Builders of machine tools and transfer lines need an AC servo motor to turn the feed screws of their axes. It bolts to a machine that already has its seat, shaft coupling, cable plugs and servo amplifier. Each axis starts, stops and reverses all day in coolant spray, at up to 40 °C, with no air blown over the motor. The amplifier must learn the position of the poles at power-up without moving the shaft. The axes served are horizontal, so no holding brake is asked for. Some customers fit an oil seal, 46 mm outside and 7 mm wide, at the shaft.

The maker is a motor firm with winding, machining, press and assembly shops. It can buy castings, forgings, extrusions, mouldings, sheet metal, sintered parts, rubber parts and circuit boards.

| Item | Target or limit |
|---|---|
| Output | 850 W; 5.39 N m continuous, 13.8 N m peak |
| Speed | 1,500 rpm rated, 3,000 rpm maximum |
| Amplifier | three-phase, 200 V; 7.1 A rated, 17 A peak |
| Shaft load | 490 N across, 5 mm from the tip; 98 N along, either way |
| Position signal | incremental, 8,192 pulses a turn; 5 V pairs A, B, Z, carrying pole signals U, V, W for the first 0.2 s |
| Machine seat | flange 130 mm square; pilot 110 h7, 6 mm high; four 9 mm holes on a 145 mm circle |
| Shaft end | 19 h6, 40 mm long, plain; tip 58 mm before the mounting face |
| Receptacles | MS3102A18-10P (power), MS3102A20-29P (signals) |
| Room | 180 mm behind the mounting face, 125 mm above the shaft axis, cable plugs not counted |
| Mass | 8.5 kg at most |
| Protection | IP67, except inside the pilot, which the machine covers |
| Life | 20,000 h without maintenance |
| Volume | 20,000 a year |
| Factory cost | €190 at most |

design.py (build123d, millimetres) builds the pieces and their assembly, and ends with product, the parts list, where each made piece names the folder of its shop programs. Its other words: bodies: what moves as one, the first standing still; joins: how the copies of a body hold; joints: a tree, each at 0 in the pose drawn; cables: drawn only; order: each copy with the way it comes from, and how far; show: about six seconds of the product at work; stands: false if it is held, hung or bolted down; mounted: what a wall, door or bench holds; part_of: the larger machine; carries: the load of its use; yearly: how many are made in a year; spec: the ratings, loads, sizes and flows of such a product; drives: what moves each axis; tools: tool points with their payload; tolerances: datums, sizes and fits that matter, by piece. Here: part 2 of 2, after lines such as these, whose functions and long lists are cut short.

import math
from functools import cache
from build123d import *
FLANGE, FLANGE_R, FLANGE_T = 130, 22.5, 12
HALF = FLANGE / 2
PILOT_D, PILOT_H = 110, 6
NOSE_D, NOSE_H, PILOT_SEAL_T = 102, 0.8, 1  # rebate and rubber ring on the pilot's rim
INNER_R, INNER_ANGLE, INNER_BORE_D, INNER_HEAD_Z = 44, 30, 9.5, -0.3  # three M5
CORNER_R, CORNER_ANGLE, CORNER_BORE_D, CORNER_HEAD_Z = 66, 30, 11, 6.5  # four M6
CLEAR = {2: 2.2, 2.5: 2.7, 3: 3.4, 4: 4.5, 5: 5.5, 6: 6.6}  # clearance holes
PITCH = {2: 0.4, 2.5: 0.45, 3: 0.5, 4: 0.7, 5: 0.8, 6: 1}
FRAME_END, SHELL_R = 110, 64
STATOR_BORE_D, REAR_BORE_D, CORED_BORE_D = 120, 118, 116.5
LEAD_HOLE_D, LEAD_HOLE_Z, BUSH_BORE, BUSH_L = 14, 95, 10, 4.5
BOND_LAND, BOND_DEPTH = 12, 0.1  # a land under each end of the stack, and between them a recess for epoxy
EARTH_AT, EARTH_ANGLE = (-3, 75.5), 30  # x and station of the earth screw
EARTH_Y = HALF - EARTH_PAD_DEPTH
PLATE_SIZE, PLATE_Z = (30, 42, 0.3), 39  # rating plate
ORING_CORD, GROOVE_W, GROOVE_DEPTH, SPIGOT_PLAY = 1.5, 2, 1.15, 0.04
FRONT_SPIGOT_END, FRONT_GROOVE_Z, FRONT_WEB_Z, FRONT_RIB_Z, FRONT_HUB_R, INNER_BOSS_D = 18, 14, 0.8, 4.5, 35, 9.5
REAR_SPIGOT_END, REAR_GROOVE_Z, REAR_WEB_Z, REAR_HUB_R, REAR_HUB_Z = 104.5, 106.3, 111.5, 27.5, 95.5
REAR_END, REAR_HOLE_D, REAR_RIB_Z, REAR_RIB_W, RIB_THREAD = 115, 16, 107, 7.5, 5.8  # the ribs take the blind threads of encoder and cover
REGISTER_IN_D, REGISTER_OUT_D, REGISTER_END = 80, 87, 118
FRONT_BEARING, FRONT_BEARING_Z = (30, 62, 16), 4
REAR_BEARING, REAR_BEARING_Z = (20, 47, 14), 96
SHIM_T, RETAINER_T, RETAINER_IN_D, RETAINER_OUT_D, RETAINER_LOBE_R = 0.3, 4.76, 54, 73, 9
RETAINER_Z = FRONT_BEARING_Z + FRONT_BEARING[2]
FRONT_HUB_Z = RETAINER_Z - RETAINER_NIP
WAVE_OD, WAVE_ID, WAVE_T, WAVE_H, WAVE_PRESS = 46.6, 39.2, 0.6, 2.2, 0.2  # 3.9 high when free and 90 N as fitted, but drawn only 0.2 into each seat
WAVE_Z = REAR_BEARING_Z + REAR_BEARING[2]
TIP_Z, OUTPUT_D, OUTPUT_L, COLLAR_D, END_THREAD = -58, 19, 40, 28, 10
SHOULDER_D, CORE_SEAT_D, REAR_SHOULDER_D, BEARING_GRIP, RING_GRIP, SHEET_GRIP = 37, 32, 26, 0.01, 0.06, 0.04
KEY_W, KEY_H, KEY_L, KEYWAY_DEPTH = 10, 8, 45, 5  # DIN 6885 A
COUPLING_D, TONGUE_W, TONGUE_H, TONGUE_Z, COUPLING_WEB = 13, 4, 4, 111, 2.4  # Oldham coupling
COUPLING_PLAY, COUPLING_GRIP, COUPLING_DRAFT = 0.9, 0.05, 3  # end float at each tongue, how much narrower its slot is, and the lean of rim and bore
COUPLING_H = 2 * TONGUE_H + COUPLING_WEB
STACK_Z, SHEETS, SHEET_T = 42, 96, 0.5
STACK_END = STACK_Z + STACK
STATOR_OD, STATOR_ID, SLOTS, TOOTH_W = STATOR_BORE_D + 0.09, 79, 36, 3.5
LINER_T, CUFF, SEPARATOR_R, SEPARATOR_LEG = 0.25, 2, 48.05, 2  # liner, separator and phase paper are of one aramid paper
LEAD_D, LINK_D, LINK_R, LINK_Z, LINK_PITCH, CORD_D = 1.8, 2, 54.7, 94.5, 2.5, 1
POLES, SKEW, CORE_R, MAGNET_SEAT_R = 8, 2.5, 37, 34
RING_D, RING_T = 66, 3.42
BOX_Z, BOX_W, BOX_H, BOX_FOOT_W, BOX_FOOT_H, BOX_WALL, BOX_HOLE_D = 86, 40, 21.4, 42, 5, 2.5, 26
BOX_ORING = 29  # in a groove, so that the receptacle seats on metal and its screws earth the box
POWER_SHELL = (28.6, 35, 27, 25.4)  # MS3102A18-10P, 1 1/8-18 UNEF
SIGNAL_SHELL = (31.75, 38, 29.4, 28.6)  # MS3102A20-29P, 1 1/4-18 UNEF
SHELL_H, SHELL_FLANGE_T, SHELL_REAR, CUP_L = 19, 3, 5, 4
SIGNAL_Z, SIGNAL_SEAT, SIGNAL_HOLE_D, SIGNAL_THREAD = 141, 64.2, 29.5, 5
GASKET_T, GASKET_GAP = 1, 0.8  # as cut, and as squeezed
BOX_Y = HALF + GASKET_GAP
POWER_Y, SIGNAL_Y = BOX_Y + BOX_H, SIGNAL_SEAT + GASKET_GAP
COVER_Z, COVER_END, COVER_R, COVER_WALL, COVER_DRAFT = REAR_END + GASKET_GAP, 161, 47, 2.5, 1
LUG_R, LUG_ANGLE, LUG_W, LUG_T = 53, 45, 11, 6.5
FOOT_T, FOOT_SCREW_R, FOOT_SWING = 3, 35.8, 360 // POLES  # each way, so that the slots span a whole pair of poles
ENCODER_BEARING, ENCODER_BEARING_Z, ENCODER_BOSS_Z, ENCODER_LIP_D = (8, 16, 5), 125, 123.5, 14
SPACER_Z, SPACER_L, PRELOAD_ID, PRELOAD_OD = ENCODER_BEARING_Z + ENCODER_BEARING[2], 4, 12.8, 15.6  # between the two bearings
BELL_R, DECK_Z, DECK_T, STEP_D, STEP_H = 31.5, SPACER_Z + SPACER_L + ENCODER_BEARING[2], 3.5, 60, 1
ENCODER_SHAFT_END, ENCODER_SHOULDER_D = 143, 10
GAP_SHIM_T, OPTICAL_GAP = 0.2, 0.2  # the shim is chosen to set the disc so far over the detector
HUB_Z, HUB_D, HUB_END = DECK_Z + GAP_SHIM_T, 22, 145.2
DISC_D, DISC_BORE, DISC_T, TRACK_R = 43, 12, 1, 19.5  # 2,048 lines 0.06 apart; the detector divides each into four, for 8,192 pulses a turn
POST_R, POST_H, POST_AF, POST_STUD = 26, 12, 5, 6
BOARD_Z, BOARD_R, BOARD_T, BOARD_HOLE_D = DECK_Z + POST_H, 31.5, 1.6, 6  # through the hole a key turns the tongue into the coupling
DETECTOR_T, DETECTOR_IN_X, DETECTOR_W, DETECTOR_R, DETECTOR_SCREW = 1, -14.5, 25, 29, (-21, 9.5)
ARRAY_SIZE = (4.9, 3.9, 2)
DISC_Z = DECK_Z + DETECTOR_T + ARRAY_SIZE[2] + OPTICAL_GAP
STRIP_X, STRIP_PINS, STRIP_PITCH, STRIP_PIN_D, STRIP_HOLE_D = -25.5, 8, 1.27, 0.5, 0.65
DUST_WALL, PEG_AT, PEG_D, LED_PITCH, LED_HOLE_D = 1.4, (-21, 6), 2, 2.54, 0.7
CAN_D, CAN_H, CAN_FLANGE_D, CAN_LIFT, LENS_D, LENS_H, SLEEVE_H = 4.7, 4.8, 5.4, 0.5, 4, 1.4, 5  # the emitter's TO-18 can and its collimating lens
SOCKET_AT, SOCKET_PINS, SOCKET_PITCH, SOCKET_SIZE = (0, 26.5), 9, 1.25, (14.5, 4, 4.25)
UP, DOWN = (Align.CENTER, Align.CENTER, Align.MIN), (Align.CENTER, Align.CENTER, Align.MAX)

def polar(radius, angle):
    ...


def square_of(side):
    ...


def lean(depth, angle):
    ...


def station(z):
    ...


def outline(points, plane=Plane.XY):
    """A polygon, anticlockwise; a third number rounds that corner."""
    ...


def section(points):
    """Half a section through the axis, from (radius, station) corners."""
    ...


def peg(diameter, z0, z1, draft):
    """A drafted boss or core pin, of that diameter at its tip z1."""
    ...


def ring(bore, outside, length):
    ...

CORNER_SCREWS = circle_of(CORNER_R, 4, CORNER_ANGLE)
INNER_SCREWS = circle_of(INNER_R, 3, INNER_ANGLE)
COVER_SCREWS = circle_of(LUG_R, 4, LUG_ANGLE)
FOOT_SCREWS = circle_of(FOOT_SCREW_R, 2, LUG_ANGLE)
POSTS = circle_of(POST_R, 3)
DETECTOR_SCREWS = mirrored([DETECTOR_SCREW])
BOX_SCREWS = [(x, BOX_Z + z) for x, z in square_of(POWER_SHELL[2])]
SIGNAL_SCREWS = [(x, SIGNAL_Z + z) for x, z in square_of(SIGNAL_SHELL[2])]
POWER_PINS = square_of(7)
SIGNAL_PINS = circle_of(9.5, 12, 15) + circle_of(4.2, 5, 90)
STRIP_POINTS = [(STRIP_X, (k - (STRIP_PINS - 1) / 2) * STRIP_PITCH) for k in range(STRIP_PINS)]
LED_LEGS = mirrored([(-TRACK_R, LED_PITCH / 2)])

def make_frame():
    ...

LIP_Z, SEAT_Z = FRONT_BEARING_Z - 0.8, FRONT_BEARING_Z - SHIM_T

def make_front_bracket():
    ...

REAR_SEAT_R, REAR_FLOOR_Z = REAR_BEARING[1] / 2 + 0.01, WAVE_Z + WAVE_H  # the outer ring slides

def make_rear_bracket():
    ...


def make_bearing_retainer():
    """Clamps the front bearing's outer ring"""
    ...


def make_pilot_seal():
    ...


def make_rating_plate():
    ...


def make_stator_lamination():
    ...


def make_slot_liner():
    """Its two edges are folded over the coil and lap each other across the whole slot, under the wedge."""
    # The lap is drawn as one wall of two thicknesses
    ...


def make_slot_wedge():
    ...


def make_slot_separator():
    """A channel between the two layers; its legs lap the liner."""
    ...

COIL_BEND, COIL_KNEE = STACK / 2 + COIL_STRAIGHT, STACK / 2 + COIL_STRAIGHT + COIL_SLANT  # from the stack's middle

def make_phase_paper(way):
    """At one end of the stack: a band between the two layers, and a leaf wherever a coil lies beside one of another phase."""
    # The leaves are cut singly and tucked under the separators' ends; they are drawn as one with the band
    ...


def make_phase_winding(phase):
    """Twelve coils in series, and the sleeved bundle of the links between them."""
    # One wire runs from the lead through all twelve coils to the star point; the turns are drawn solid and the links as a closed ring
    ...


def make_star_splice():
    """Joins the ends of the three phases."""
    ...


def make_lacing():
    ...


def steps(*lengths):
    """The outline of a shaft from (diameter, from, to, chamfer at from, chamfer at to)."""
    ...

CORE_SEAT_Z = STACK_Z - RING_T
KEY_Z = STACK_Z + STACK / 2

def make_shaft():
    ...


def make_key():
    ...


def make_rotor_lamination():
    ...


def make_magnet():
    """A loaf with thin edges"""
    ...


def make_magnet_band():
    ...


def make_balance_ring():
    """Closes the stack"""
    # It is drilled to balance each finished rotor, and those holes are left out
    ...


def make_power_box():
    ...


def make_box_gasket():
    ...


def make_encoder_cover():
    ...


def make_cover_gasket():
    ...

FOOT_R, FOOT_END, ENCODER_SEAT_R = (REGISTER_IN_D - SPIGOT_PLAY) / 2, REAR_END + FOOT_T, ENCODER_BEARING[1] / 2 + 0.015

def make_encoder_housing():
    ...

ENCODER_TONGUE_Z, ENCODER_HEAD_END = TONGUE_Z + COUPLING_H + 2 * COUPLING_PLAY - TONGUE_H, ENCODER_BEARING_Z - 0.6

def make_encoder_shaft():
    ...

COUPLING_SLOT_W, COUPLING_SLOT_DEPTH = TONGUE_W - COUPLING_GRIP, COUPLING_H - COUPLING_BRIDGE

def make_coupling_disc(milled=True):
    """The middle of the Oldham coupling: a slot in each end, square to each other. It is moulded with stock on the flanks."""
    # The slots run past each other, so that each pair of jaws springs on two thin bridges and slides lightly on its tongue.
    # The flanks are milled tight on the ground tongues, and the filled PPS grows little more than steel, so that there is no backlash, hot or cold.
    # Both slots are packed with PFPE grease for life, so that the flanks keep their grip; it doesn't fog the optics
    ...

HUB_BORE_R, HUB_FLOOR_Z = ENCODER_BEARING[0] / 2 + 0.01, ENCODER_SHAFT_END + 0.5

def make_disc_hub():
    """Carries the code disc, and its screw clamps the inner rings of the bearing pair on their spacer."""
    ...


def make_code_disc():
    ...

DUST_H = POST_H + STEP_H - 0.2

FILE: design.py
def make_dust_ring():
    """Closes the gap between housing and main board, and holds the emitter over the track; z = 0 lies against the board."""
    inside = STEP_D / 2 + 0.1
    with BuildPart() as part:
        revolve(section([(inside - lean(DUST_H, 0.7), 0), (inside, -DUST_H), (inside + DUST_WALL - 0.25, -DUST_H), (inside + DUST_WALL, 0)]), Axis.Z)
        with BuildSketch():
            with Locations((-TRACK_R - 5, 0)):
                RectangleRounded(19, 17, 3)
            Circle(inside + 0.5, mode=Mode.INTERSECT)
        extrude(amount=-DUST_WALL)
        with Locations((-TRACK_R, 0)):
            add(peg(CAN_D + 2.8, 0, -SLEEVE_H, 1))
            add(peg(CAN_D + 0.1, 0, -SLEEVE_H, 0.5), mode=Mode.SUBTRACT)
            add(peg(CAN_FLANGE_D + 0.3, 0, -CAN_LIFT - 0.7, 3), mode=Mode.SUBTRACT)
        with Locations((STRIP_X, 0)):
            Box(3.2, STRIP_PINS * STRIP_PITCH + 1.5, 2 * DUST_WALL, mode=Mode.SUBTRACT)
        with Locations(PEG_AT):
            add(peg(PEG_D - 0.1, 0, BOARD_T, 1))
    return part.part


def detector_outline():
    with BuildSketch() as sketch:
        with Locations((DETECTOR_IN_X, 0)):
            Rectangle(DETECTOR_R, DETECTOR_W, align=(Align.MAX, Align.CENTER))
        Circle(DETECTOR_R, mode=Mode.INTERSECT)
    return sketch.sketch


def make_detector_board():
    """It is slid in the play of its screws until the signals of the running disc are at their best, and then locked."""
    with BuildPart() as board:
        extrude(detector_outline(), DETECTOR_T)
        for places, diameter in ((DETECTOR_SCREWS, CLEAR[2]), (STRIP_POINTS, STRIP_HOLE_D)):
            with Locations(*places):
                Hole(diameter / 2)
    return board.part


def make_main_board():
    with BuildPart() as board:
        Cylinder(BOARD_R, BOARD_T, align=UP)
        Hole(BOARD_HOLE_D / 2)
        for places, diameter in ((POSTS, CLEAR[2.5]), ([PEG_AT], PEG_D + 0.1), (STRIP_POINTS, STRIP_HOLE_D), (LED_LEGS, LED_HOLE_D)):
            with Locations(*places):
                Hole(diameter / 2)
    return board.part


# ---------------------------------------------------------------- Bought parts

def make_cap_screw(d, length):
    """ISO 4762"""
    head, socket = {3: (5.5, 2.5), 4: (7, 3), 5: (8.5, 4), 6: (10, 5)}[d]
    with BuildPart() as screw:
        revolve(section([(0, -length), *steps((d, -length, 0, 0.6 * PITCH[d], 0), (head, 0, d, 0, 0.1 * d)), (0, d)]), Axis.Z)
        with BuildSketch(station(d)):
            RegularPolygon(socket / 2, 6, major_radius=False)
        extrude(amount=-0.55 * d, mode=Mode.SUBTRACT)
    return screw.part


def make_pan_screw(d, length):
    """ISO 7045"""
    head, high = {2: (4, 1.6), 2.5: (5, 2.1), 3: (5.6, 2.4), 4: (8, 3.1)}[d]
    with BuildPart() as screw:
        revolve(section([(0, -length), *steps((d, -length, 0, 0.6 * PITCH[d], 0)), (head / 2, 0), (head / 2, high, 0.55 * high), (0, high)]), Axis.Z)
        with BuildSketch(station(high)):
            Rectangle(d, 0.22 * d)
            Rectangle(0.22 * d, d)
        extrude(amount=-0.6 * high, mode=Mode.SUBTRACT)
    return screw.part


def race_radius(size):
    return (size[0] + 0.32 * (size[1] - size[0])) / 2


def ball_track(size, play=0):
    """The room that the balls sweep."""
    bore, outside, width = size
    with BuildPart() as track:
        with Locations(station(width / 2)):
            Torus((bore + outside) / 4, 0.15 * (outside - bore) + play)
    return track.part


def make_inner_ring(size):
    bore, outside, width = size
    edge = min(0.025 * outside, 1)
    with BuildPart() as part:
        revolve(section([(bore / 2, edge), (bore / 2 + edge, 0), (race_radius(size), 0), (race_radius(size), width), (bore / 2 + edge, width), (bore / 2, width - edge)]), Axis.Z)
        add(ball_track(size, 0.04), mode=Mode.SUBTRACT)
    return part.part


def make_outer_ring(size):
    # The balls, their cage and both seals are one solid with the outer ring
    bore, outside, width = size
    inside, seal = race_radius(size) + 0.1, outside / 2 - 0.13 * (outside - bore)
    with BuildPart() as part:
        revolve(section([(inside, 0.3), (seal, 0.3), (seal, 0), *steps((outside, 0, width, *[min(0.02 * outside, 1)] * 2)), (seal, width), (seal, width - 0.3), (inside, width - 0.3)]), Axis.Z)
        add(ball_track(size))
    return part.part


def make_bearing_shim():
    return ring(RETAINER_IN_D, FRONT_BEARING[1] - 0.6, SHIM_T)


def make_wave_washer():
    rise = (WAVE_H + 2 * WAVE_PRESS - WAVE_T) / 2
    wave = lambda d: Edge.make_spline([(*polar(d / 2, a), rise + rise * math.cos(math.radians(3 * a))) for a in range(0, 360, 10)], periodic=True)
    with BuildPart() as washer:
        extrude(Face.make_surface_from_curves(wave(WAVE_ID), wave(WAVE_OD)), amount=WAVE_T, dir=(0, 0, 1))
    return washer.part


ORINGS = {"Front O-ring": STATOR_BORE_D - 2 * ORING_CORD, "Rear O-ring": REAR_BORE_D - 2 * ORING_CORD, "Receptacle O-ring": BOX_ORING}  # bores


def make_oring(bore):
    with BuildPart() as oring:
        Torus((bore + ORING_CORD) / 2, ORING_CORD / 2)
    return oring.part


BOX_WASHER, EARTH_WASHER = (3.1, 5.6, 1), (4.1, 7.6, 0.9)  # DIN 7980 and DIN 127 B


def make_spring_washer(size):
    """Pressed flat."""
    with BuildPart() as washer:
        add(ring(*size))
        Box(size[1], 0.3, size[2], align=(Align.MIN, Align.CENTER, Align.MIN), mode=Mode.SUBTRACT)
    return washer.part


def make_lead_bush():
    with BuildPart() as bush:
        revolve(section([(BUSH_BORE / 2, -BUSH_L), *steps((LEAD_HOLE_D + 0.2, -BUSH_L, 0, 0.6, 0), (LEAD_HOLE_D + 2, 0, 1, 0, 0.3)), (BUSH_BORE / 2, 1, 0.5)]), Axis.Z)
    return bush.part


def make_gap_shim():
    return ring(ENCODER_BEARING[0], ENCODER_SHOULDER_D, GAP_SHIM_T)


def make_bearing_spacer():
    return ring(ENCODER_BEARING[0] + 0.05, ENCODER_SHOULDER_D, SPACER_L)


def make_preload_spring():
    """Pushes the outer rings of the encoder's bearings apart with 25 N; it is 9 long when free."""
    # Its waved turns are drawn as a plain tube of the fitted length
    return ring(PRELOAD_ID, PRELOAD_OD, SPACER_L)


INSERT_TOP = SHELL_FLANGE_T + 4


def make_receptacle(shell, pins, pin_d):
    """A MIL-DTL-5015 box receptacle, on z = 0."""
    # A rubber insert insulates the contacts from the aluminium shell; insert and shell are one solid
    thread, flange, spacing, rear = shell
    r, top = thread / 2, SHELL_FLANGE_T + SHELL_H
    with BuildPart() as part:
        with BuildSketch():
            RectangleRounded(flange, flange, 4)
            with Locations(*square_of(spacing)):
                Circle(1.6, mode=Mode.SUBTRACT)
        extrude(amount=SHELL_FLANGE_T)
        revolve(section([(0, -SHELL_REAR), (rear / 2, -SHELL_REAR), (rear / 2, 0), (r - 0.9, 0), (r - 0.9, SHELL_FLANGE_T + 2), (r, SHELL_FLANGE_T + 3), (r, top - 2), (r - 0.8, top - 1.2),
                         (r - 0.8, top), (r - 2.2, top), (r - 2.5, top - 0.5), (r - 2.5, INSERT_TOP), (0, INSERT_TOP)]), Axis.Z)
        with Locations((0, 2.9 - r, INSERT_TOP)):  # polarising key
            Box(2, 1.6, SHELL_H - 5.5, align=UP)
        with Locations(*pins):
            Hole(pin_d / 2)
    return part.part


def make_contact(pin_d):
    # The pin's rear end is a solder cup, drawn solid
    with BuildPart() as pin:
        with Locations(station(-SHELL_REAR - CUP_L)):
            Cylinder(pin_d / 2, CUP_L + SHELL_REAR + INSERT_TOP + 11, align=UP)
        fillet(pin.edges().group_by(Axis.Z)[-1], 0.4 * pin_d)
    return pin.part


def make_receptacle_gasket(shell):
    _, flange, spacing, rear = shell
    with BuildPart() as gasket:
        with BuildSketch():
            RectangleRounded(flange, flange, 4)
            Circle(rear / 2 + 0.5, mode=Mode.SUBTRACT)
            with Locations(*square_of(spacing)):
                Circle(CLEAR[3] / 2, mode=Mode.SUBTRACT)
        extrude(amount=GASKET_T)
    return gasket.part


EARTH_LUG_T, EARTH_LUG_L, EARTH_BARREL_D = 0.8, 12, 3.9


def make_earth_lug():
    with BuildPart() as lug:
        with BuildSketch():
            Circle(4)
            Rectangle(EARTH_LUG_L - 4, 3, align=(Align.MIN, Align.CENTER))
            Circle(2.15, mode=Mode.SUBTRACT)
        extrude(amount=EARTH_LUG_T)
        with BuildSketch(Plane.YZ.offset(EARTH_LUG_L)):
            with Locations((0, EARTH_BARREL_D / 2 + 0.1)):
                Circle(EARTH_BARREL_D / 2)
                Circle(EARTH_BARREL_D / 2 - EARTH_LUG_T, mode=Mode.SUBTRACT)
        extrude(amount=-5)
    return lug.part


def make_post():
    with BuildPart() as post:
        with BuildSketch():
            RegularPolygon(POST_AF / 2, 6, major_radius=False)
        extrude(amount=POST_H)
        revolve(section([(0, -POST_STUD), (1, -POST_STUD), (1.25, 0.25 - POST_STUD), (1.25, -0.7), (0.95, -0.7), (0.95, 0), (0, 0)]), Axis.Z)
        with Locations(station(POST_H)):
            Hole(1.25, 5)
    return post.part


def make_emitter():
    """The can, with the point source on its floor at the lens's focus; z = 0 lies against the board."""
    top, floor = CAN_LIFT + CAN_H, CAN_LIFT + 1.2
    with BuildPart() as led:
        revolve(section([(0, CAN_LIFT), (CAN_FLANGE_D / 2, CAN_LIFT), (CAN_FLANGE_D / 2, CAN_LIFT + 0.4), (CAN_D / 2, CAN_LIFT + 0.4), (CAN_D / 2, top, 0.2),
                         (LENS_D / 2, top), (LENS_D / 2, floor), (0, floor)]), Axis.Z)
        with Locations((0, LED_PITCH / 2, CAN_LIFT), (0, -LED_PITCH / 2, CAN_LIFT)):
            Cylinder(0.25, CAN_LIFT + BOARD_T + 1, align=DOWN)
    return led.part


def make_collimating_lens():
    """Fused into the mouth of the emitter's can; it makes the light parallel within 1.5 degrees."""
    top = CAN_LIFT + CAN_H
    with BuildPart() as lens:
        with BuildSketch(Plane.XZ):
            with BuildLine():
                Polyline((0, top + LENS_H), (0, top - 1), (LENS_D / 2, top - 1), (LENS_D / 2, top))
                TangentArc((0, top + LENS_H), (LENS_D / 2, top), tangent=(1, 0))
            make_face()
        revolve(axis=Axis.Z)
    return lens.part


def make_photodiode_array():
    with BuildPart() as chip:
        Box(*ARRAY_SIZE, align=UP)
        with GridLocations(1.27, ARRAY_SIZE[1] + 1, 4, 2):
            Box(0.4, 1.1, 0.3, align=UP)
    return chip.part


def make_pin_strip():
    """The insulator, which stands on the detector board."""
    with BuildPart() as strip:
        Box(2.1, STRIP_PINS * STRIP_PITCH, 1.5, align=UP)
        with GridLocations(0, STRIP_PITCH, 1, STRIP_PINS):
            Hole(STRIP_PIN_D / 2)
    return strip.part


def make_strip_pin():
    """Reaches through both boards."""
    with BuildPart() as pin:
        with Locations(station(-0.3)):
            Cylinder(STRIP_PIN_D / 2, POST_H + BOARD_T + 1.3, align=UP)
    return pin.part


PLUG_SIZE = (SOCKET_SIZE[0] - 2, 5.5, 2.8)
PLUG_FLOOR, PLUG_BACK = 0.6, 0.8 - SOCKET_SIZE[1] / 2
BEHIND = (Align.CENTER, Align.MIN, Align.MIN)


def make_socket():
    with BuildPart() as socket:
        Box(*SOCKET_SIZE, align=UP)
        with Locations((0, PLUG_BACK, PLUG_FLOOR)):
            Box(*PLUG_SIZE, align=BEHIND, mode=Mode.SUBTRACT)
        with Locations((0, PLUG_BACK, PLUG_FLOOR)):  # window for the latch
            Box(4, 2, SOCKET_SIZE[2], align=BEHIND, mode=Mode.SUBTRACT)
    return socket.part


def make_plug():
    top = PLUG_FLOOR + PLUG_SIZE[2]
    with BuildPart() as plug:
        with Locations((0, PLUG_BACK, PLUG_FLOOR)):
            Box(*PLUG_SIZE, align=BEHIND)
        extrude(outline([(PLUG_BACK + 0.5, top), (PLUG_BACK + 1.95, top), (PLUG_BACK + 1.95, top + 0.35)], Plane.YZ), 1.8, both=True)
    return plug.part


# ---------------------------------------------------------------- Assembly

AXIS = Pos(0, 0, HALF) * Rot(-90, 0, 0) * Rot(0, 0, 180)  # the shaft points to -y
OVER = Rot(180, 0, 0)
SLOT_ANGLES = [k * 360 / SLOTS for k in range(SLOTS)]
STAR_Z, LACING_Z = LINK_Z + LINK_PITCH, COIL_KNEE + 0.8


def at(z, point=(0, 0), angle=0):
    return AXIS * Rot(0, 0, angle) * Pos(*point, z)


def on_top(z, height, x=0):
    return Pos(-x, z, HALF + height)


if __name__ == "__main__":
    stator_sheet, rotor_lamination, magnet, balance_ring = make_stator_lamination(), make_rotor_lamination(), make_magnet(), make_balance_ring()
    liner, separator, wedge, lacing, post = make_slot_liner(), make_slot_separator(), make_slot_wedge(), make_lacing(), make_post()
    m6, m5, m4, m3 = make_cap_screw(6, 16), make_cap_screw(5, 25), make_cap_screw(4, 12), make_cap_screw(3, 8)
    box_screw, signal_screw, board_screw, detector_screw = make_pan_screw(3, 30), make_pan_screw(3, 8), make_pan_screw(2.5, 5), make_pan_screw(2, 5)
    power_pin, signal_pin, strip_pin = make_contact(2.4), make_contact(1.6), make_strip_pin()
    small_inner, small_outer = make_inner_ring(ENCODER_BEARING), make_outer_ring(ENCODER_BEARING)
    pair = (ENCODER_BEARING_Z, SPACER_Z + SPACER_L)
    box_washer = make_spring_washer(BOX_WASHER)
    squeeze = (GASKET_T - GASKET_GAP) / 2
    assembly = Compound(children=[
        AXIS * make_frame(),  # Frame-1
        AXIS * make_front_bracket(),  # Front bracket-1
        AXIS * make_rear_bracket(),  # Rear bracket-1
        at(NOSE_H - PILOT_H - PILOT_SEAL_T) * make_pilot_seal(),  # Pilot seal-1
        on_top(PLATE_Z, HALF) * make_rating_plate(),  # Rating plate-1
        at(FRONT_GROOVE_Z + GROOVE_W / 2) * make_oring(ORINGS["Front O-ring"]),  # Front O-ring-1
        at(REAR_GROOVE_Z + GROOVE_W / 2) * make_oring(ORINGS["Rear O-ring"]),  # Rear O-ring-1
        *[at(CORNER_HEAD_Z, p) * OVER * m6 for p in CORNER_SCREWS],  # Bracket screw, thread lock
        *[at(REAR_END, p) * m6 for p in CORNER_SCREWS],  # Bracket screw, thread lock
        *[at(STACK_Z + k * SHEET_T) * stator_sheet for k in range(SHEETS)],  # Stator lamination
        *[at(STACK_Z - CUFF, angle=a) * liner for a in SLOT_ANGLES],  # Slot liner
        *[at(STACK_Z - CUFF, angle=a) * wedge for a in SLOT_ANGLES],  # Slot wedge
        *[at(STACK_Z - CUFF, angle=a) * separator for a in SLOT_ANGLES],  # Slot separator
        at(KEY_Z) * make_phase_paper(-1),  # Front phase paper-1
        at(KEY_Z) * make_phase_paper(1),  # Rear phase paper-1
        AXIS * make_phase_winding(0),  # Stator winding U-1
        AXIS * make_phase_winding(1),  # Stator winding V-1
        AXIS * make_phase_winding(2),  # Stator winding W-1
        at(STAR_Z, (LINK_R + LINK_D / 2, 0), -90) * make_star_splice(),  # Star splice-1
        *[at(KEY_Z + way * LACING_Z) * lacing for way in (-1, 1)],  # Lacing cord
        AXIS * make_shaft(),  # Shaft-1
        at(KEY_Z, (CORE_SEAT_D / 2 - KEYWAY_DEPTH, 0)) * make_key(),  # Rotor key-1
        *[at(z) * balance_ring for z in (CORE_SEAT_Z, STACK_END)],  # Balance ring
        *[at(STACK_Z + k * SHEET_T) * rotor_lamination for k in range(SHEETS // 2)],  # Rotor lamination
        *[at(KEY_Z + (k + 1) * SHEET_T) * OVER * rotor_lamination for k in range(SHEETS // 2)],  # Rotor lamination
        *[at(z, angle=skew + k * 360 / POLES) * magnet for z, skew in ((STACK_Z, SKEW / 2), (KEY_Z, -SKEW / 2)) for k in range(POLES)],  # Magnet
        at(STACK_Z) * make_magnet_band(),  # Rotor band-1
        at(FRONT_BEARING_Z) * make_inner_ring(FRONT_BEARING),  # Front bearing inner ring-1
        at(FRONT_BEARING_Z) * make_outer_ring(FRONT_BEARING),  # Front bearing outer ring-1
        at(SEAT_Z) * make_bearing_shim(),  # Bearing shim-1
        at(RETAINER_Z) * make_bearing_retainer(),  # Bearing retainer-1
        *[at(INNER_HEAD_Z, p) * OVER * m5 for p in INNER_SCREWS],  # Retainer screw, thread lock
        at(REAR_BEARING_Z) * make_inner_ring(REAR_BEARING),  # Rear bearing inner ring-1
        at(REAR_BEARING_Z) * make_outer_ring(REAR_BEARING),  # Rear bearing outer ring-1
        at(WAVE_Z - WAVE_PRESS) * make_wave_washer(),  # Wave washer-1
        on_top(EARTH_AT[1], EARTH_Y, EARTH_AT[0]) * Rot(0, 0, 180 - EARTH_ANGLE) * make_earth_lug(),  # Earth lug-1
        on_top(EARTH_AT[1], EARTH_Y + EARTH_LUG_T, EARTH_AT[0]) * make_spring_washer(EARTH_WASHER),  # Earth washer-1
        on_top(EARTH_AT[1], EARTH_Y + EARTH_LUG_T + EARTH_WASHER[2], EARTH_AT[0]) * make_pan_screw(4, 6),  # Earth screw-1
        on_top(LEAD_HOLE_Z, HALF) * make_lead_bush(),  # Lead grommet-1
        on_top(BOX_Z, HALF - squeeze) * make_box_gasket(),  # Box gasket-1
        on_top(BOX_Z, BOX_Y) * make_power_box(),  # Power box-1
        on_top(BOX_Z, POWER_Y - GROOVE_DEPTH / 2) * make_oring(BOX_ORING),  # Receptacle O-ring-1
        on_top(BOX_Z, POWER_Y) * make_receptacle(POWER_SHELL, POWER_PINS, 2.4),  # Power receptacle-1
        *[on_top(BOX_Z, POWER_Y) * Pos(*p) * power_pin for p in POWER_PINS],  # Power contact
        *[on_top(z, POWER_Y + SHELL_FLANGE_T, x) * box_washer for x, z in BOX_SCREWS],  # Box washer
        *[on_top(z, POWER_Y + SHELL_FLANGE_T + BOX_WASHER[2], x) * box_screw for x, z in BOX_SCREWS],  # Box screw, thread lock
        at(TONGUE_Z + COUPLING_PLAY) * make_coupling_disc(),  # Coupling disc-1
        AXIS * make_encoder_housing(),  # Encoder housing-1
        *[at(FOOT_END, p) * m3 for p in FOOT_SCREWS],  # Encoder screw, thread lock
        at(0, angle=90) * make_encoder_shaft(),  # Encoder shaft-1
        *[at(z) * small_inner for z in pair],  # Encoder bearing inner ring
        *[at(z) * small_outer for z in pair],  # Encoder bearing outer ring
        at(SPACER_Z) * make_bearing_spacer(),  # Bearing spacer-1
        at(SPACER_Z) * make_preload_spring(),  # Preload wave spring-1
        at(DECK_Z) * make_gap_shim(),  # Gap shim-1
        AXIS * make_disc_hub(),  # Disc hub-1
        at(DISC_Z) * make_code_disc(),  # Code disc-1
        at(HUB_END) * m3,  # Encoder screw, thread lock
        at(DECK_Z) * make_detector_board(),  # Detector board-1
        at(DECK_Z + DETECTOR_T, (-TRACK_R, 0)) * make_photodiode_array(),  # Photodiode array-1
        at(DECK_Z + DETECTOR_T, (STRIP_X, 0)) * make_pin_strip(),  # Pin strip-1
        *[at(DECK_Z, p) * strip_pin for p in STRIP_POINTS],  # Strip pin
        *[at(DECK_Z + DETECTOR_T, p) * detector_screw for p in DETECTOR_SCREWS],  # Detector screw, thread lock
        *[at(DECK_Z, p) * post for p in POSTS],  # Board post
        at(BOARD_Z) * make_dust_ring(),  # Dust ring-1
        at(BOARD_Z) * make_main_board(),  # Encoder board-1
        at(BOARD_Z, (-TRACK_R, 0)) * OVER * make_emitter(),  # Emitter-1
        at(BOARD_Z, (-TRACK_R, 0)) * OVER * make_collimating_lens(),  # Collimating lens-1
        at(BOARD_Z + BOARD_T, SOCKET_AT) * make_socket(),  # Board socket-1
        at(BOARD_Z + BOARD_T, SOCKET_AT) * make_plug(),  # Harness plug-1
        *[at(BOARD_Z + BOARD_T, p) * board_screw for p in POSTS],  # Board screw, thread lock
        at(REAR_END - squeeze) * make_cover_gasket(),  # Cover gasket-1
        AXIS * make_encoder_cover(),  # Encoder cover-1
        *[at(COVER_Z + LUG_T, p) * m4 for p in COVER_SCREWS],  # Cover screw, thread lock
        on_top(SIGNAL_Z, SIGNAL_SEAT - squeeze) * make_receptacle_gasket(SIGNAL_SHELL),  # Encoder receptacle gasket-1
        on_top(SIGNAL_Z, SIGNAL_Y) * make_receptacle(SIGNAL_SHELL, SIGNAL_PINS, 1.6),  # Encoder receptacle-1
        *[on_top(SIGNAL_Z, SIGNAL_Y) * Pos(*p) * signal_pin for p in SIGNAL_PINS],  # Encoder contact
        *[on_top(z, SIGNAL_Y + SHELL_FLANGE_T, x) * signal_screw for x, z in SIGNAL_SCREWS],  # Receptacle screw, thread lock
    ])


# ---------------------------------------------------------------- Product

def copies(name, count, first=1):
    return [f"{name}-{k}" for k in range(first, first + count)]


def made(folder, material, finish, **more):
    return {"folder": folder, "material": material, "finish": finish, **more}


def bought(name, material, finish, grams, **more):
    return {"bought": name, "material": material, "finish": finish, "grams": grams, **more}


def thread(male, d, start, end):
    return {"male": male, "d": d, "pitch": PITCH[d], "from": [0, 0, start], "to": [0, 0, end]}


def world(x, y, z):
    """A point across, above and along the shaft, in the product's frame."""
    return [round(-x, 2), round(z, 2), round(HALF + y, 2)]


FRONT, BACK, ABOVE, BELOW = [0, -1, 0], [0, 1, 0], [0, 0, 1], [0, 0, -1]


def put(names, way, travel):
    return {"put": names if isinstance(names, list) else [names], "from": way, "travel": travel}


def wound(name):
    return {"put": [name], "in_place": "wound"}


def outward(angle):
    x, y = polar(1, angle)
    return [-x, 0, y]


STATOR_SHEETS, ROTOR_SHEETS = copies("Stator lamination", SHEETS), copies("Rotor lamination", SHEETS)
LINERS, WEDGES, MAGNETS = copies("Slot liner", SLOTS), copies("Slot wedge", SLOTS), copies("Magnet", 2 * POLES)
SEPARATORS, PHASE_PAPERS = copies("Slot separator", SLOTS), ["Front phase paper-1", "Rear phase paper-1"]
WINDINGS = [f"Stator winding {phase}-1" for phase in "UVW"]
LAND_SHEETS = round(BOND_LAND / SHEET_T)
EMITTER_NAME = "point-source infrared LED for encoders, TO-18 with collimating lens, 850 nm, 1.5 V 20 mA, to 125 C"
POWER_CONTACTS, SIGNAL_CONTACTS = copies("Power contact", len(POWER_PINS)), copies("Encoder contact", len(SIGNAL_PINS))
POWER_NAME, SIGNAL_NAME = "receptacle MS3102A18-10P, 4 pins, 500 V 23 A", "receptacle MS3102A20-29P, 17 pins, 500 V 13 A"
FRONT_BEARING_NAME, WIRE_NAME = "deep groove ball bearing 6206-2RS, 30 x 62 x 16", "enamelled copper wire 2 x 0.85 mm, class F, 200 V 7.1 A, laced and impregnated"
STRIP_NAME, STRIP_COPIES = "board stacking pin strip 1 x 8, 1.27 mm pitch, 1 A", copies("Strip pin", STRIP_PINS)
CUP_DROP = SHELL_REAR + CUP_L


def cable(d, colour, points, ways):
    return {"d": d, "finish": f"{colour} plastic", "through": [["stator", world(*p), [round(-x, 2), round(z, 2), round(y, 2)]] for p, (x, y, z) in zip(points, ways)]}


RISING, FORWARD, REARWARD = (0, 1, 0), (0, 0, -1), (0, 0, 1)
# Each lead lies in a loop in the box, so that the receptacle lifts clear for soldering: x, height, and station from the box's middle.
PHASE_LOOPS = (((3.5, 63, 8.5), (-4, 76, 10), (-14.5, 76.5, 6), (-14.5, 70, -2.5), (-3.5, 68, -5)),
               ((-3.5, 63, 9), (-7, 76.5, -6.5), (-1, 76.5, -15.5), (7.5, 71, -13), (7, 69.5, -2)),
               ((-0.5, 63, 12.5), (13, 76, 7), (16, 77.5, -3), (9, 72, -8.5), (0, 69.5, -1.5)))
EARTH_LOOP = ((11.5, 67.5, 6), (1.5, 67.5, 15.5), (-8, 67, 12), (-8, 68.5, 0.5))


def power_lead(colour, start, ways, loop, pin):
    """From its start, where it has those ways, round its loop and up into a contact's cup."""
    points = [start, *[(x, y, BOX_Z + z) for x, y, z in (*loop, (pin[0], POWER_Y - CUP_DROP, pin[1]))]]
    onward = [tuple((Vector(after) - Vector(before)).normalized()) for before, after in zip(points, points[2:])]
    return cable(LEAD_D, colour, points, [*ways, *onward[len(ways) - 1:], RISING])


def phase_lead(phase, pin, colour):
    link = (PHASE_LOOPS[phase][0][0], LINK_R + 0.7, LINK_Z + phase * LINK_PITCH)
    return power_lead(colour, link, (RISING, RISING), PHASE_LOOPS[phase], pin)


def earth_lead(pin):
    x, z = polar(1, EARTH_ANGLE)
    barrel = (EARTH_AT[0] + x * EARTH_LUG_L, EARTH_Y + EARTH_BARREL_D / 2 + 0.1, EARTH_AT[1] + z * EARTH_LUG_L)
    return power_lead("green", barrel, [(x, 0, z)], EARTH_LOOP, pin)


def harness_wire(k, pin, colour, bend=4.5):
    """From the plug to a contact's cup in a fold, long enough to reach the plug with the cover drawn back. Pin 1 lies toward the board's +x."""
    x, y, z = SOCKET_AT[0] + ((SOCKET_PINS - 1) / 2 - k) * SOCKET_PITCH, SOCKET_AT[1] + PLUG_BACK + PLUG_SIZE[1], BOARD_Z + BOARD_T + PLUG_FLOOR + PLUG_SIZE[2] / 2
    across, fold, cup = -pin[0], REGISTER_END + 2 + bend, SIGNAL_Z + pin[1]
    return cable(0.9, colour, [(x, y, z), (x, y + bend, z - bend), (across, y + bend, fold), (across, y + 2 * bend, fold - bend), (across, y + 3 * bend, fold),
                               (across, y + 3 * bend, cup - bend), (across, y + 4 * bend, cup), (across, SIGNAL_Y - CUP_DROP, cup)],
                 (RISING, FORWARD, FORWARD, RISING, REARWARD, REARWARD, RISING, RISING))


def fit(diameter, z, size, **more):
    return {"at": [diameter / 2, 0, z], "size": size, **more}


def place(point, band):
    """A plane face, and how far it may lie off each way."""
    return {"at": list(point), "place": band}


def flanks(width, z, band, crossed=False):
    """Both sides of a tongue or slot of the coupling, which lies along x or, if crossed, along y."""
    points = [(COUPLING_D / 3, side * width / 2) for side in (1, -1)]
    return [place((y, x, z) if crossed else (x, y, z), band) for x, y in points]


def drawing(face, register, *features):
    """Datum A is a face, given as (radius, station); datum B is the first fit."""
    return {"general": "ISO 2768-mK", "datums": [[face[0], 0, face[1]], register["at"]], "features": [register, *features]}


SEAT_K5 = [-0.008, 0.001]
TONGUE_BAND, SLOT_BAND = 0.007, 0.01  # each flank; at their worst the coupling's slots still grip by 0.016
HARNESS_PINS = sorted((pin for pin in SIGNAL_PINS if (pin[1] < 0) == (math.hypot(*pin) > 5)))  # six of the outer ring, three of the inner
HARNESS_COLOURS = ("red", "black", "blue", "white", "yellow", "grey", "orange", "brown", "green")  # the plug's pins 1 to 9: 5 V, 0 V, A, /A, B, /B, Z, /Z, frame ground

product = {
    "name": "AC servo motor 850 W, 130 mm flange, with optical encoder",
    "yearly": 20000,
    "part_of": "machine tool feed axis",
    "stands": False,
    "mounted": ["Front bracket-1"],
    "pieces": {
        "Frame": made("frame", "aluminium 6063-T6", "black paint"),
        "Front bracket": made("front_bracket", "aluminium A380", "aluminium"),
        "Rear bracket": made("rear_bracket", "aluminium A380", "black paint"),
        "Pilot seal": made("pilot_seal", "rubber NBR", "black rubber"),
        "Rating plate": made("rating_plate", "aluminium 1050-H14", "aluminium"),
        "Stator lamination": made("stator_lamination", "electrical steel M400-50A", "steel"),
        "Shaft": made("shaft", "steel C45", "steel"),
        "Balance ring": made("balance_ring", "brass C260", "brass"),
        "Rotor lamination": made("rotor_lamination", "electrical steel M400-50A", "steel"),
        "Bearing retainer": made("bearing_retainer", "mild steel S235", "zinc steel"),
        "Power box": made("power_box", "aluminium A380", "black paint"),
        "Box gasket": made("box_gasket", "rubber NBR", "black rubber"),
        "Coupling disc": made("coupling_disc", "PPS-GF40", "black plastic"),
        "Encoder housing": made("encoder_housing", "aluminium A380", "aluminium"),
        "Encoder shaft": made("encoder_shaft", "stainless steel 303", "stainless steel"),
        "Disc hub": made("disc_hub", "aluminium 6061-T6", "aluminium"),
        "Dust ring": made("dust_ring", "PBT-GF30", "black plastic"),
        "Detector board": made("detector_board", "FR4", "green"),
        "Encoder board": made("encoder_board", "FR4", "green"),

        "Cover gasket": made("cover_gasket", "rubber NBR", "black rubber"),
        "Encoder cover": made("encoder_cover", "aluminium A380", "black paint"),
        **{f"Stator winding {phase}": bought(f"{WIRE_NAME}, phase {phase}", "copper", "copper", 277) for phase in "UVW"},
        "Slot liner": bought("slot liner, aramid paper 0.25, creased and cut to 52", "aramid paper", "#e8dfc4 plastic", 0.42),
        "Slot separator": bought("slot separator, aramid paper 0.25, creased to a channel and cut to 52", "aramid paper", "#e8dfc4 plastic", 0.1),
        **{f"{end} phase paper": bought(f"phase paper, aramid 0.25, a band and 24 leaves, cut for the {end.lower()} coil ends", "aramid paper", "#e8dfc4 plastic", 2) for end in ("Front", "Rear")},
        "Slot wedge": bought("slot wedge, polyester strip 3.7 x 0.5, cut to 52", "PET", "white plastic", 0.13),
        "Star splice": bought("solder sleeve splice 4 mm2, insulated", "copper", "white plastic", 0.5),
        "Lacing cord": bought("polyester lacing cord 1 mm", "polyester cord", "white plastic", 0.4),
        "Magnet": bought("neodymium arc magnet N38SH 25 x 24 x 4.6, nickel plated", "neodymium", "nickel", 16.9),
        "Rotor band": bought("glass yarn banding in epoxy, 0.4 thick", "glass fibre in epoxy", "#c9b46a plastic", 8.5),
        "Rotor key": bought("parallel key DIN6885 A 10 x 8 x 45, steel C45", "steel C45", "steel", 26.8),
        "Front bearing inner ring": bought(FRONT_BEARING_NAME, "bearing steel 100Cr6", "steel", 60),
        "Front bearing outer ring": bought(FRONT_BEARING_NAME, "bearing steel 100Cr6", "steel", 140),
        "Rear bearing inner ring": {"bought": "BEARING 6204"},
        "Rear bearing outer ring": {"bought": "BEARING 6204"},
        "Encoder bearing inner ring": {"bought": "BEARING 688"},
        "Encoder bearing outer ring": {"bought": "BEARING 688"},
        "Bearing shim": bought("shim ring 54 x 61.4 x 0.3, steel", "steel strip, cold rolled", "steel", 1.6),
        "Wave washer": bought("wave spring washer for bearing 6204, 46.6 x 39.2 x 0.6, 90 N", "spring steel", "bright steel", 2.35, flexible=True),
        **{name: {"bought": f"ORING {bore:g}x{ORING_CORD}", "material": "rubber NBR"} for name, bore in ORINGS.items()},
        "Bracket screw, thread lock": {"bought": "ISO4762 M6x16", "finish": "blackened steel"},
        "Retainer screw, thread lock": {"bought": "ISO4762 M5x25", "finish": "blackened steel"},
        "Cover screw, thread lock": {"bought": "ISO4762 M4x12", "finish": "blackened steel"},
        "Encoder screw, thread lock": {"bought": "ISO4762 M3x8"},
        "Earth screw": {"bought": "ISO7045 M4x6"},
        "Box screw, thread lock": {"bought": "ISO7045 M3x30"},
        "Receptacle screw, thread lock": {"bought": "ISO7045 M3x8"},
        "Board screw, thread lock": {"bought": "ISO7045 M2.5x5"},
        "Detector screw, thread lock": {"bought": "ISO7045 M2x5"},
        "Box washer": bought("spring lock washer M3, DIN 7980, square section, 3.1 x 5.6 x 1", "spring steel", "zinc steel", 0.13),
        "Earth washer": bought("spring lock washer M4, DIN 127 B, 4.1 x 7.6 x 0.9", "spring steel", "zinc steel", 0.22),
        "Earth lug": bought("ring terminal DIN 46234 4-2.5, M4, 1 to 2.5 mm2", "copper, tinned", "tin", 0.7),
        "Lead grommet": bought("rubber sleeve grommet for a 14 mm hole, 14 x 10 x 4.5", "rubber NBR", "black rubber", 0.6),
        "Gap shim": bought("shim ring 8 x 10 x 0.2, steel", "steel strip, cold rolled", "steel", 0.04),
        "Bearing spacer": bought("precision spacer ring 8 x 10 x 4, steel, faces ground", "steel", "steel", 0.87),
        "Preload wave spring": bought("multi-turn wave spring for a 16 bore, 15.6 x 12.8, free length 9, 25 N at 4", "spring steel", "bright steel", 0.5),
        "Power receptacle": bought(POWER_NAME, "aluminium", "#1c1e18 paint", 24),
        "Power contact": bought(POWER_NAME, "brass", "gold", 1),
        "Encoder receptacle": bought(SIGNAL_NAME, "aluminium", "#1c1e18 paint", 28),
        "Encoder contact": bought(SIGNAL_NAME, "brass", "gold", 0.45),
        "Encoder receptacle gasket": bought("flange gasket for shell size 20, 1 mm", "rubber NBR", "black rubber", 1),
        "Code disc": bought("encoder code disc 43 x 12 x 1, chrome on glass, 2048 lines, index and U V W tracks for 8 poles", "glass", "clear", 3.3),
        "Photodiode array": bought("encoder chip: phased photodiode array with fourfold interpolator, outputs A B Z and U V W, 5 V 10 mA, to 125 C", "epoxy", "black plastic", 0.1),
        "Emitter": bought(EMITTER_NAME, "steel", "gold", 0.35),
        "Collimating lens": bought(EMITTER_NAME, "glass", "clear", 0.06),
        "Pin strip": bought(STRIP_NAME, "PA6", "black plastic", 0.04),
        "Strip pin": bought(STRIP_NAME, "brass", "gold", 0.02),
        "Board socket": bought("JST GH socket SM09B-GHS-TB, 9 pins, 50 V 1 A", "PA6", "white plastic", 0.4),
        "Harness plug": bought("JST GH plug GHR-09V-S, 9 pins, 50 V 1 A", "PA6", "white plastic", 0.3),
        "Board post": bought("male-female hexagon standoff M2.5 x 12 + 6, 5 across flats, brass", "brass", "brass", 2.24,
                             threads=[thread(True, 2.5, -0.7, -POST_STUD), thread(False, 2.5, POST_H, POST_H - 5)]),
    },
    "bodies": {
        "stator": ["Frame-1"],
        # The encoder's shaft turns with the rotor through the coupling disc, which slides a little on both tongues; they count as one body
        "rotor": ["Shaft-1", "Rotor key-1", *copies("Balance ring", 2), *ROTOR_SHEETS, *MAGNETS, "Rotor band-1", "Front bearing inner ring-1", "Rear bearing inner ring-1",
                  "Coupling disc-1", "Encoder shaft-1", *copies("Encoder bearing inner ring", 2), "Bearing spacer-1", "Gap shim-1", "Disc hub-1", "Code disc-1", "Encoder screw, thread lock-3"],
    },
    "joins": [
        *[[a, b, "glue"] for stack in (STATOR_SHEETS, ROTOR_SHEETS) for a, b in zip(stack, stack[1:])],  # bonding varnish
        *[[sheet, "Frame-1", "press"] for sheet in STATOR_SHEETS[:LAND_SHEETS] + STATOR_SHEETS[-LAND_SHEETS:]],  # the frame is shrunk on
        *[[sheet, "Frame-1", "glue"] for sheet in STATOR_SHEETS[LAND_SHEETS:-LAND_SHEETS]],  # class H epoxy, cured in the hot frame
        *[[liner, STATOR_SHEETS[SHEETS // 2], "glue"] for liner in LINERS],  # resin bonds each liner to every sheet
        *[[strip, liner, "glue"] for strips in (WEDGES, SEPARATORS) for strip, liner in zip(strips, LINERS)],
        *[[paper, WINDINGS[0], "glue"] for paper in PHASE_PAPERS],
        *[[winding, LINERS[3 * k], "glue"] for k, winding in enumerate(WINDINGS)],  # and each phase to all its liners
        *[["Star splice-1", winding, "solder"] for winding in WINDINGS],
        *[[cord, WINDINGS[0], "tie"] for cord in copies("Lacing cord", 2)],  # the cord is stitched round the coil ends of all three phases
        *[[piece, "Shaft-1", "press"] for piece in (*ROTOR_SHEETS, "Balance ring-1", "Balance ring-2", "Front bearing inner ring-1", "Rear bearing inner ring-1", "Rotor key-1")],
        *[[magnet, ROTOR_SHEETS[SHEETS // 4 + k // POLES * SHEETS // 2], "glue"] for k, magnet in enumerate(MAGNETS)],  # to every sheet under it
        *[["Rotor band-1", magnet, "glue"] for magnet in MAGNETS],
        ["Pilot seal-1", "Front bracket-1", "glue"],
        ["Rating plate-1", "Frame-1", "glue"],
        ["Lead grommet-1", "Frame-1", "press"],
        *[[outer, "Encoder housing-1", "glue"] for outer in copies("Encoder bearing outer ring", 2)],  # retaining compound, which cures while the wave spring holds the preload
        ["Code disc-1", "Disc hub-1", "glue"],
        *[[piece, "Detector board-1", "solder"] for piece in ("Photodiode array-1", *STRIP_COPIES)],
        *[[piece, "Encoder board-1", "solder"] for piece in ("Emitter-1", "Board socket-1", *STRIP_COPIES)],
        ["Harness plug-1", "Board socket-1", "snap"],
    ],
    "joints": [{"name": "shaft", "type": "hinge", "on": "stator", "moves": "rotor", "at": world(0, 0, KEY_Z), "axis": FRONT}],
    # All three phases drive the sixteen magnets, which lie under the band
    "drives": [{"joint": "shaft", "by": ["Stator winding U-1", "Rotor band-1"], "rated": 5.39, "peak": 13.8, "speed": 3000 * 6, "brake": False}],
    "tools": [{"on": "Shaft-1", "at": world(0, 0, TIP_Z + OUTPUT_L / 2), "payload_kg": 50}],
    # Motor rail: 3 x 200 V from the servo amplifier in the machine's cabinet, 7.1 A rated, 17 A peak, by the power receptacle (23 A):
    #   pins A, B, C to phases U, V, W on 1.25 mm2 leads; pin D to the earth screw on the frame. There is no brake and no fan.
    # Encoder rail: 5 V, 0.15 A from the same amplifier, by the encoder receptacle and the nine wires of the harness:
    #   5 V, 0 V, the pairs A, B and Z from the line driver, and frame ground. The pin strip feeds the detector board.
    #   For 0.2 s after power-up the three pairs carry the pole signals U, V and W instead, so the amplifier commutates without moving the shaft.
    # Stop: the machine's button disables the amplifier and opens its contactor. The breaker and the overload guard are in that cabinet too.
    "cables": [
        phase_lead(0, POWER_PINS[3], "red"), phase_lead(1, POWER_PINS[0], "white"), phase_lead(2, POWER_PINS[1], "blue"), earth_lead(POWER_PINS[2]),
        *[harness_wire(k, pin, colour) for k, (pin, colour) in enumerate(zip(HARNESS_PINS, HARNESS_COLOURS))],
    ],
    "order": [
        {"group": "wound stator", "steps": [
            {"put": STATOR_SHEETS[:1]}, *[put(sheet, BACK, 5) for sheet in STATOR_SHEETS[1:]],
            # Separators and phase paper are laid in as the coils go in, and the liners are folded shut before the wedges
            put(LINERS, BACK, 55), put(SEPARATORS, BACK, 55), put(PHASE_PAPERS[0], FRONT, 20), put(PHASE_PAPERS[1], BACK, 20),
            *[wound(winding) for winding in WINDINGS], put(WEDGES, FRONT, 70),
            put("Star splice-1", BELOW, 10), wound("Lacing cord-1"), wound("Lacing cord-2")]},
        {"group": "rotor core", "steps": [{"put": ROTOR_SHEETS[:1]}, *[put(sheet, BACK, 5) for sheet in ROTOR_SHEETS[1:]]]},
        {"group": "rotor and flange", "steps": [
            {"put": ["Shaft-1"]}, put("Balance ring-1", BACK, 85), put("Rotor key-1", outward(0), 12), put("@rotor core", BACK, 80), put("Balance ring-2", BACK, 30),
            *[put(magnet, outward(k * 360 / POLES + (SKEW if k < POLES else -SKEW) / 2), 10) for k, magnet in enumerate(MAGNETS)], wound("Rotor band-1"),
            put("Bearing retainer-1", FRONT, 90), put(["Front bearing inner ring-1", "Front bearing outer ring-1"], FRONT, 85),
            put(["Rear bearing inner ring-1", "Rear bearing outer ring-1"], BACK, 25), put("Bearing shim-1", FRONT, 65), put("Front bracket-1", FRONT, 85),
            put(copies("Retainer screw, thread lock", 3), FRONT, 35), put("Front O-ring-1", BACK, 110)]},
        {"group": "rear end", "steps": [{"put": ["Rear bracket-1"]}, put("Wave washer-1", FRONT, 20), put("Rear O-ring-1", FRONT, 15)]},
        {"group": "detector", "steps": [{"put": ["Detector board-1"]}, put("Photodiode array-1", BACK, 5), put(["Pin strip-1", *STRIP_COPIES], BACK, 5)]},
        {"group": "main board", "steps": [{"put": ["Encoder board-1"]}, put("Board socket-1", BACK, 5), put(["Emitter-1", "Collimating lens-1"], FRONT, 8)]},
        {"group": "encoder", "steps": [
            {"put": ["Encoder housing-1"]}, put(["Encoder bearing inner ring-1", "Encoder bearing outer ring-1"], BACK, 18), put("Encoder shaft-1", FRONT, 32),
            put("Bearing spacer-1", BACK, 16), put("Preload wave spring-1", BACK, 16), put(["Encoder bearing inner ring-2", "Encoder bearing outer ring-2"], BACK, 15),
            put("@detector", BACK, 5), put(copies("Detector screw, thread lock", 2), BACK, 15),
            put("Gap shim-1", BACK, 10), put("Disc hub-1", BACK, 15), put("Encoder screw, thread lock-3", BACK, 15), put("Code disc-1", BACK, 14), put(copies("Board post", 3), BACK, 20),
            put("Dust ring-1", BACK, 18), put("@main board", BACK, 15), put(copies("Board screw, thread lock", 3), BACK, 10)]},
        {"group": "cover", "steps": [  # the harness is soldered to the receptacle beforehand
            {"put": ["Encoder cover-1"]}, put("Encoder receptacle gasket-1", ABOVE, 5), put(["Encoder receptacle-1", *SIGNAL_CONTACTS], ABOVE, 15),
            put(copies("Receptacle screw, thread lock", 4), ABOVE, 30)]},
        {"put": ["Frame-1"]},
        put("@wound stator", FRONT, 100), put("Lead grommet-1", ABOVE, 10),  # the leads are drawn out through it
        put("@rotor and flange", FRONT, 110), put(copies("Bracket screw, thread lock", 4), FRONT, 30),
        put("@rear end", BACK, 25), put(copies("Bracket screw, thread lock", 4, 5), BACK, 25),
        put("Earth lug-1", ABOVE, 10), put("Earth washer-1", ABOVE, 10), put("Earth screw-1", ABOVE, 15), put("Box gasket-1", ABOVE, 10), put("Power box-1", ABOVE, 15),
        put("Receptacle O-ring-1", ABOVE, 5), put(["Power receptacle-1", *POWER_CONTACTS], ABOVE, 15),
        put(copies("Box washer", 4), ABOVE, 25), put(copies("Box screw, thread lock", 4), ABOVE, 50),
        put("Coupling disc-1", BACK, 10),  # with PFPE grease in both slots
        put("@encoder", BACK, 15), put(copies("Encoder screw, thread lock", 2), BACK, 50), put("Harness plug-1", ABOVE, 10),
        put("Cover gasket-1", BACK, 45), put("@cover", BACK, 45), put(copies("Cover screw, thread lock", 4), BACK, 55),
        put("Pilot seal-1", FRONT, 60), put("Rating plate-1", ABOVE, 10),
    ],
    "tolerances": {
        # The lengths from the front bearing to the coupling add up to 0.45 each way, against 1.8 of float
        "Frame": drawing((SHELL_R - 2, FLANGE_T), fit(STATOR_BORE_D, STACK_Z + BOND_LAND / 2, "H7"), fit(REAR_BORE_D, REAR_GROOVE_Z, "H7", position=0.03),
                         place((SHELL_R - 2, 0, FRAME_END), 0.05)),
        "Front bracket": drawing((HALF - 5, 0), fit(PILOT_D, -PILOT_H / 2, "h7"), fit(FRONT_BEARING[1], FLANGE_T, "H7", position=0.03, ra=0.8),
                                 fit(STATOR_BORE_D - SPIGOT_PLAY, FLANGE_T + 1, "js7", position=0.03),
                                 place((SHELL_R - 2, 0, FLANGE_T), 0.05), place((FRONT_HUB_R - 2, 0, FRONT_HUB_Z), 0.05)),
        "Rear bracket": drawing((SHELL_R - 2, FRAME_END), fit(REAR_BORE_D - SPIGOT_PLAY, FRAME_END - 1, "js7"), fit(2 * REAR_SEAT_R, REAR_BEARING_Z + 7, "JS7", position=0.03, ra=0.8),
                                fit(REGISTER_IN_D, REAR_END + 1, "H7", position=0.04), place((FOOT_SCREW_R, 0, REAR_END), 0.05)),
        "Shaft": drawing((SHOULDER_D / 2 - 1.5, RETAINER_Z), fit(FRONT_BEARING[0] + BEARING_GRIP, FLANGE_T, SEAT_K5, ra=0.4),
                         fit(REAR_BEARING[0] + BEARING_GRIP, REAR_BEARING_Z + 7, SEAT_K5, position=0.01, ra=0.4), fit(OUTPUT_D, TIP_Z + OUTPUT_L / 2, "h6", position=0.02, ra=0.8),
                         fit(CORE_SEAT_D + RING_GRIP, STACK_Z - 1, "js5"), place((0, 0, TONGUE_Z + TONGUE_H), 0.1), *flanks(TONGUE_W, TONGUE_Z + TONGUE_H / 2, TONGUE_BAND)),
        "Balance ring": drawing((RING_D / 2 - 5, 0), fit(CORE_SEAT_D, RING_T / 2, "H6")),
        "Coupling disc": {"general": "ISO 2768-mK", "datums": [[0, COUPLING_D / 3, 0]],
                          "features": [*flanks(COUPLING_SLOT_W, TONGUE_H / 2, SLOT_BAND), *flanks(COUPLING_SLOT_W, COUPLING_H - TONGUE_H / 2, SLOT_BAND, crossed=True)]},
        "Encoder housing": drawing((FOOT_R - 1.5, REAR_END), fit(2 * FOOT_R, REAR_END + 1.5, "js7"), fit(2 * ENCODER_SEAT_R, SPACER_Z, "JS7", position=0.04, ra=0.8),
                                   place((ENCODER_LIP_D / 2 + 0.5, 0, ENCODER_BEARING_Z), 0.05)),
        "Encoder shaft": drawing((ENCODER_SHOULDER_D / 2 - 0.5, ENCODER_BEARING_Z), fit(ENCODER_BEARING[0], SPACER_Z, "h6", ra=0.8),
                                 place((0, 0, ENCODER_TONGUE_Z), 0.1), *flanks(TONGUE_W, ENCODER_TONGUE_Z + TONGUE_H / 2, TONGUE_BAND)),
        "Disc hub": drawing((ENCODER_SHOULDER_D / 2 - 0.2, HUB_Z), fit(2 * HUB_BORE_R, HUB_Z + 2, "JS7"), place((HUB_D / 2 - 2, 0, DISC_Z), 0.02)),
    },
    "show": [
        {"move": {"shaft": 90}, "seconds": 0.8}, {"move": {"shaft": 360}, "seconds": 1.2},
        {"move": {"shaft": 1800}, "seconds": 2.5, "steady": True}, {"move": {"shaft": 0}, "seconds": 2},
    ],
    "carries": [{"on": ["Shaft-1"], "newtons": 490}],
    "spec": {  # IP67 leaves out the shaft's gap and the three screws beside it, which the driven machine covers
        "size": [FLANGE, COVER_END - TIP_Z, 174], "grams": 7600, "volts": 200, "watts": 850, "ip": 67, "rpm": 3000,
        "mates": [["Front bracket-1", "PCD 145"]],
        "loads": [{"on": "Shaft-1", "newtons": 490, "way": BELOW, "at": world(0, 0, TIP_Z + 5)}, {"on": "Shaft-1", "newtons": 98, "way": BACK, "at": world(0, 0, TIP_Z)},
                  {"joint": "shaft", "newton_metres": 13.8}],
    },
}
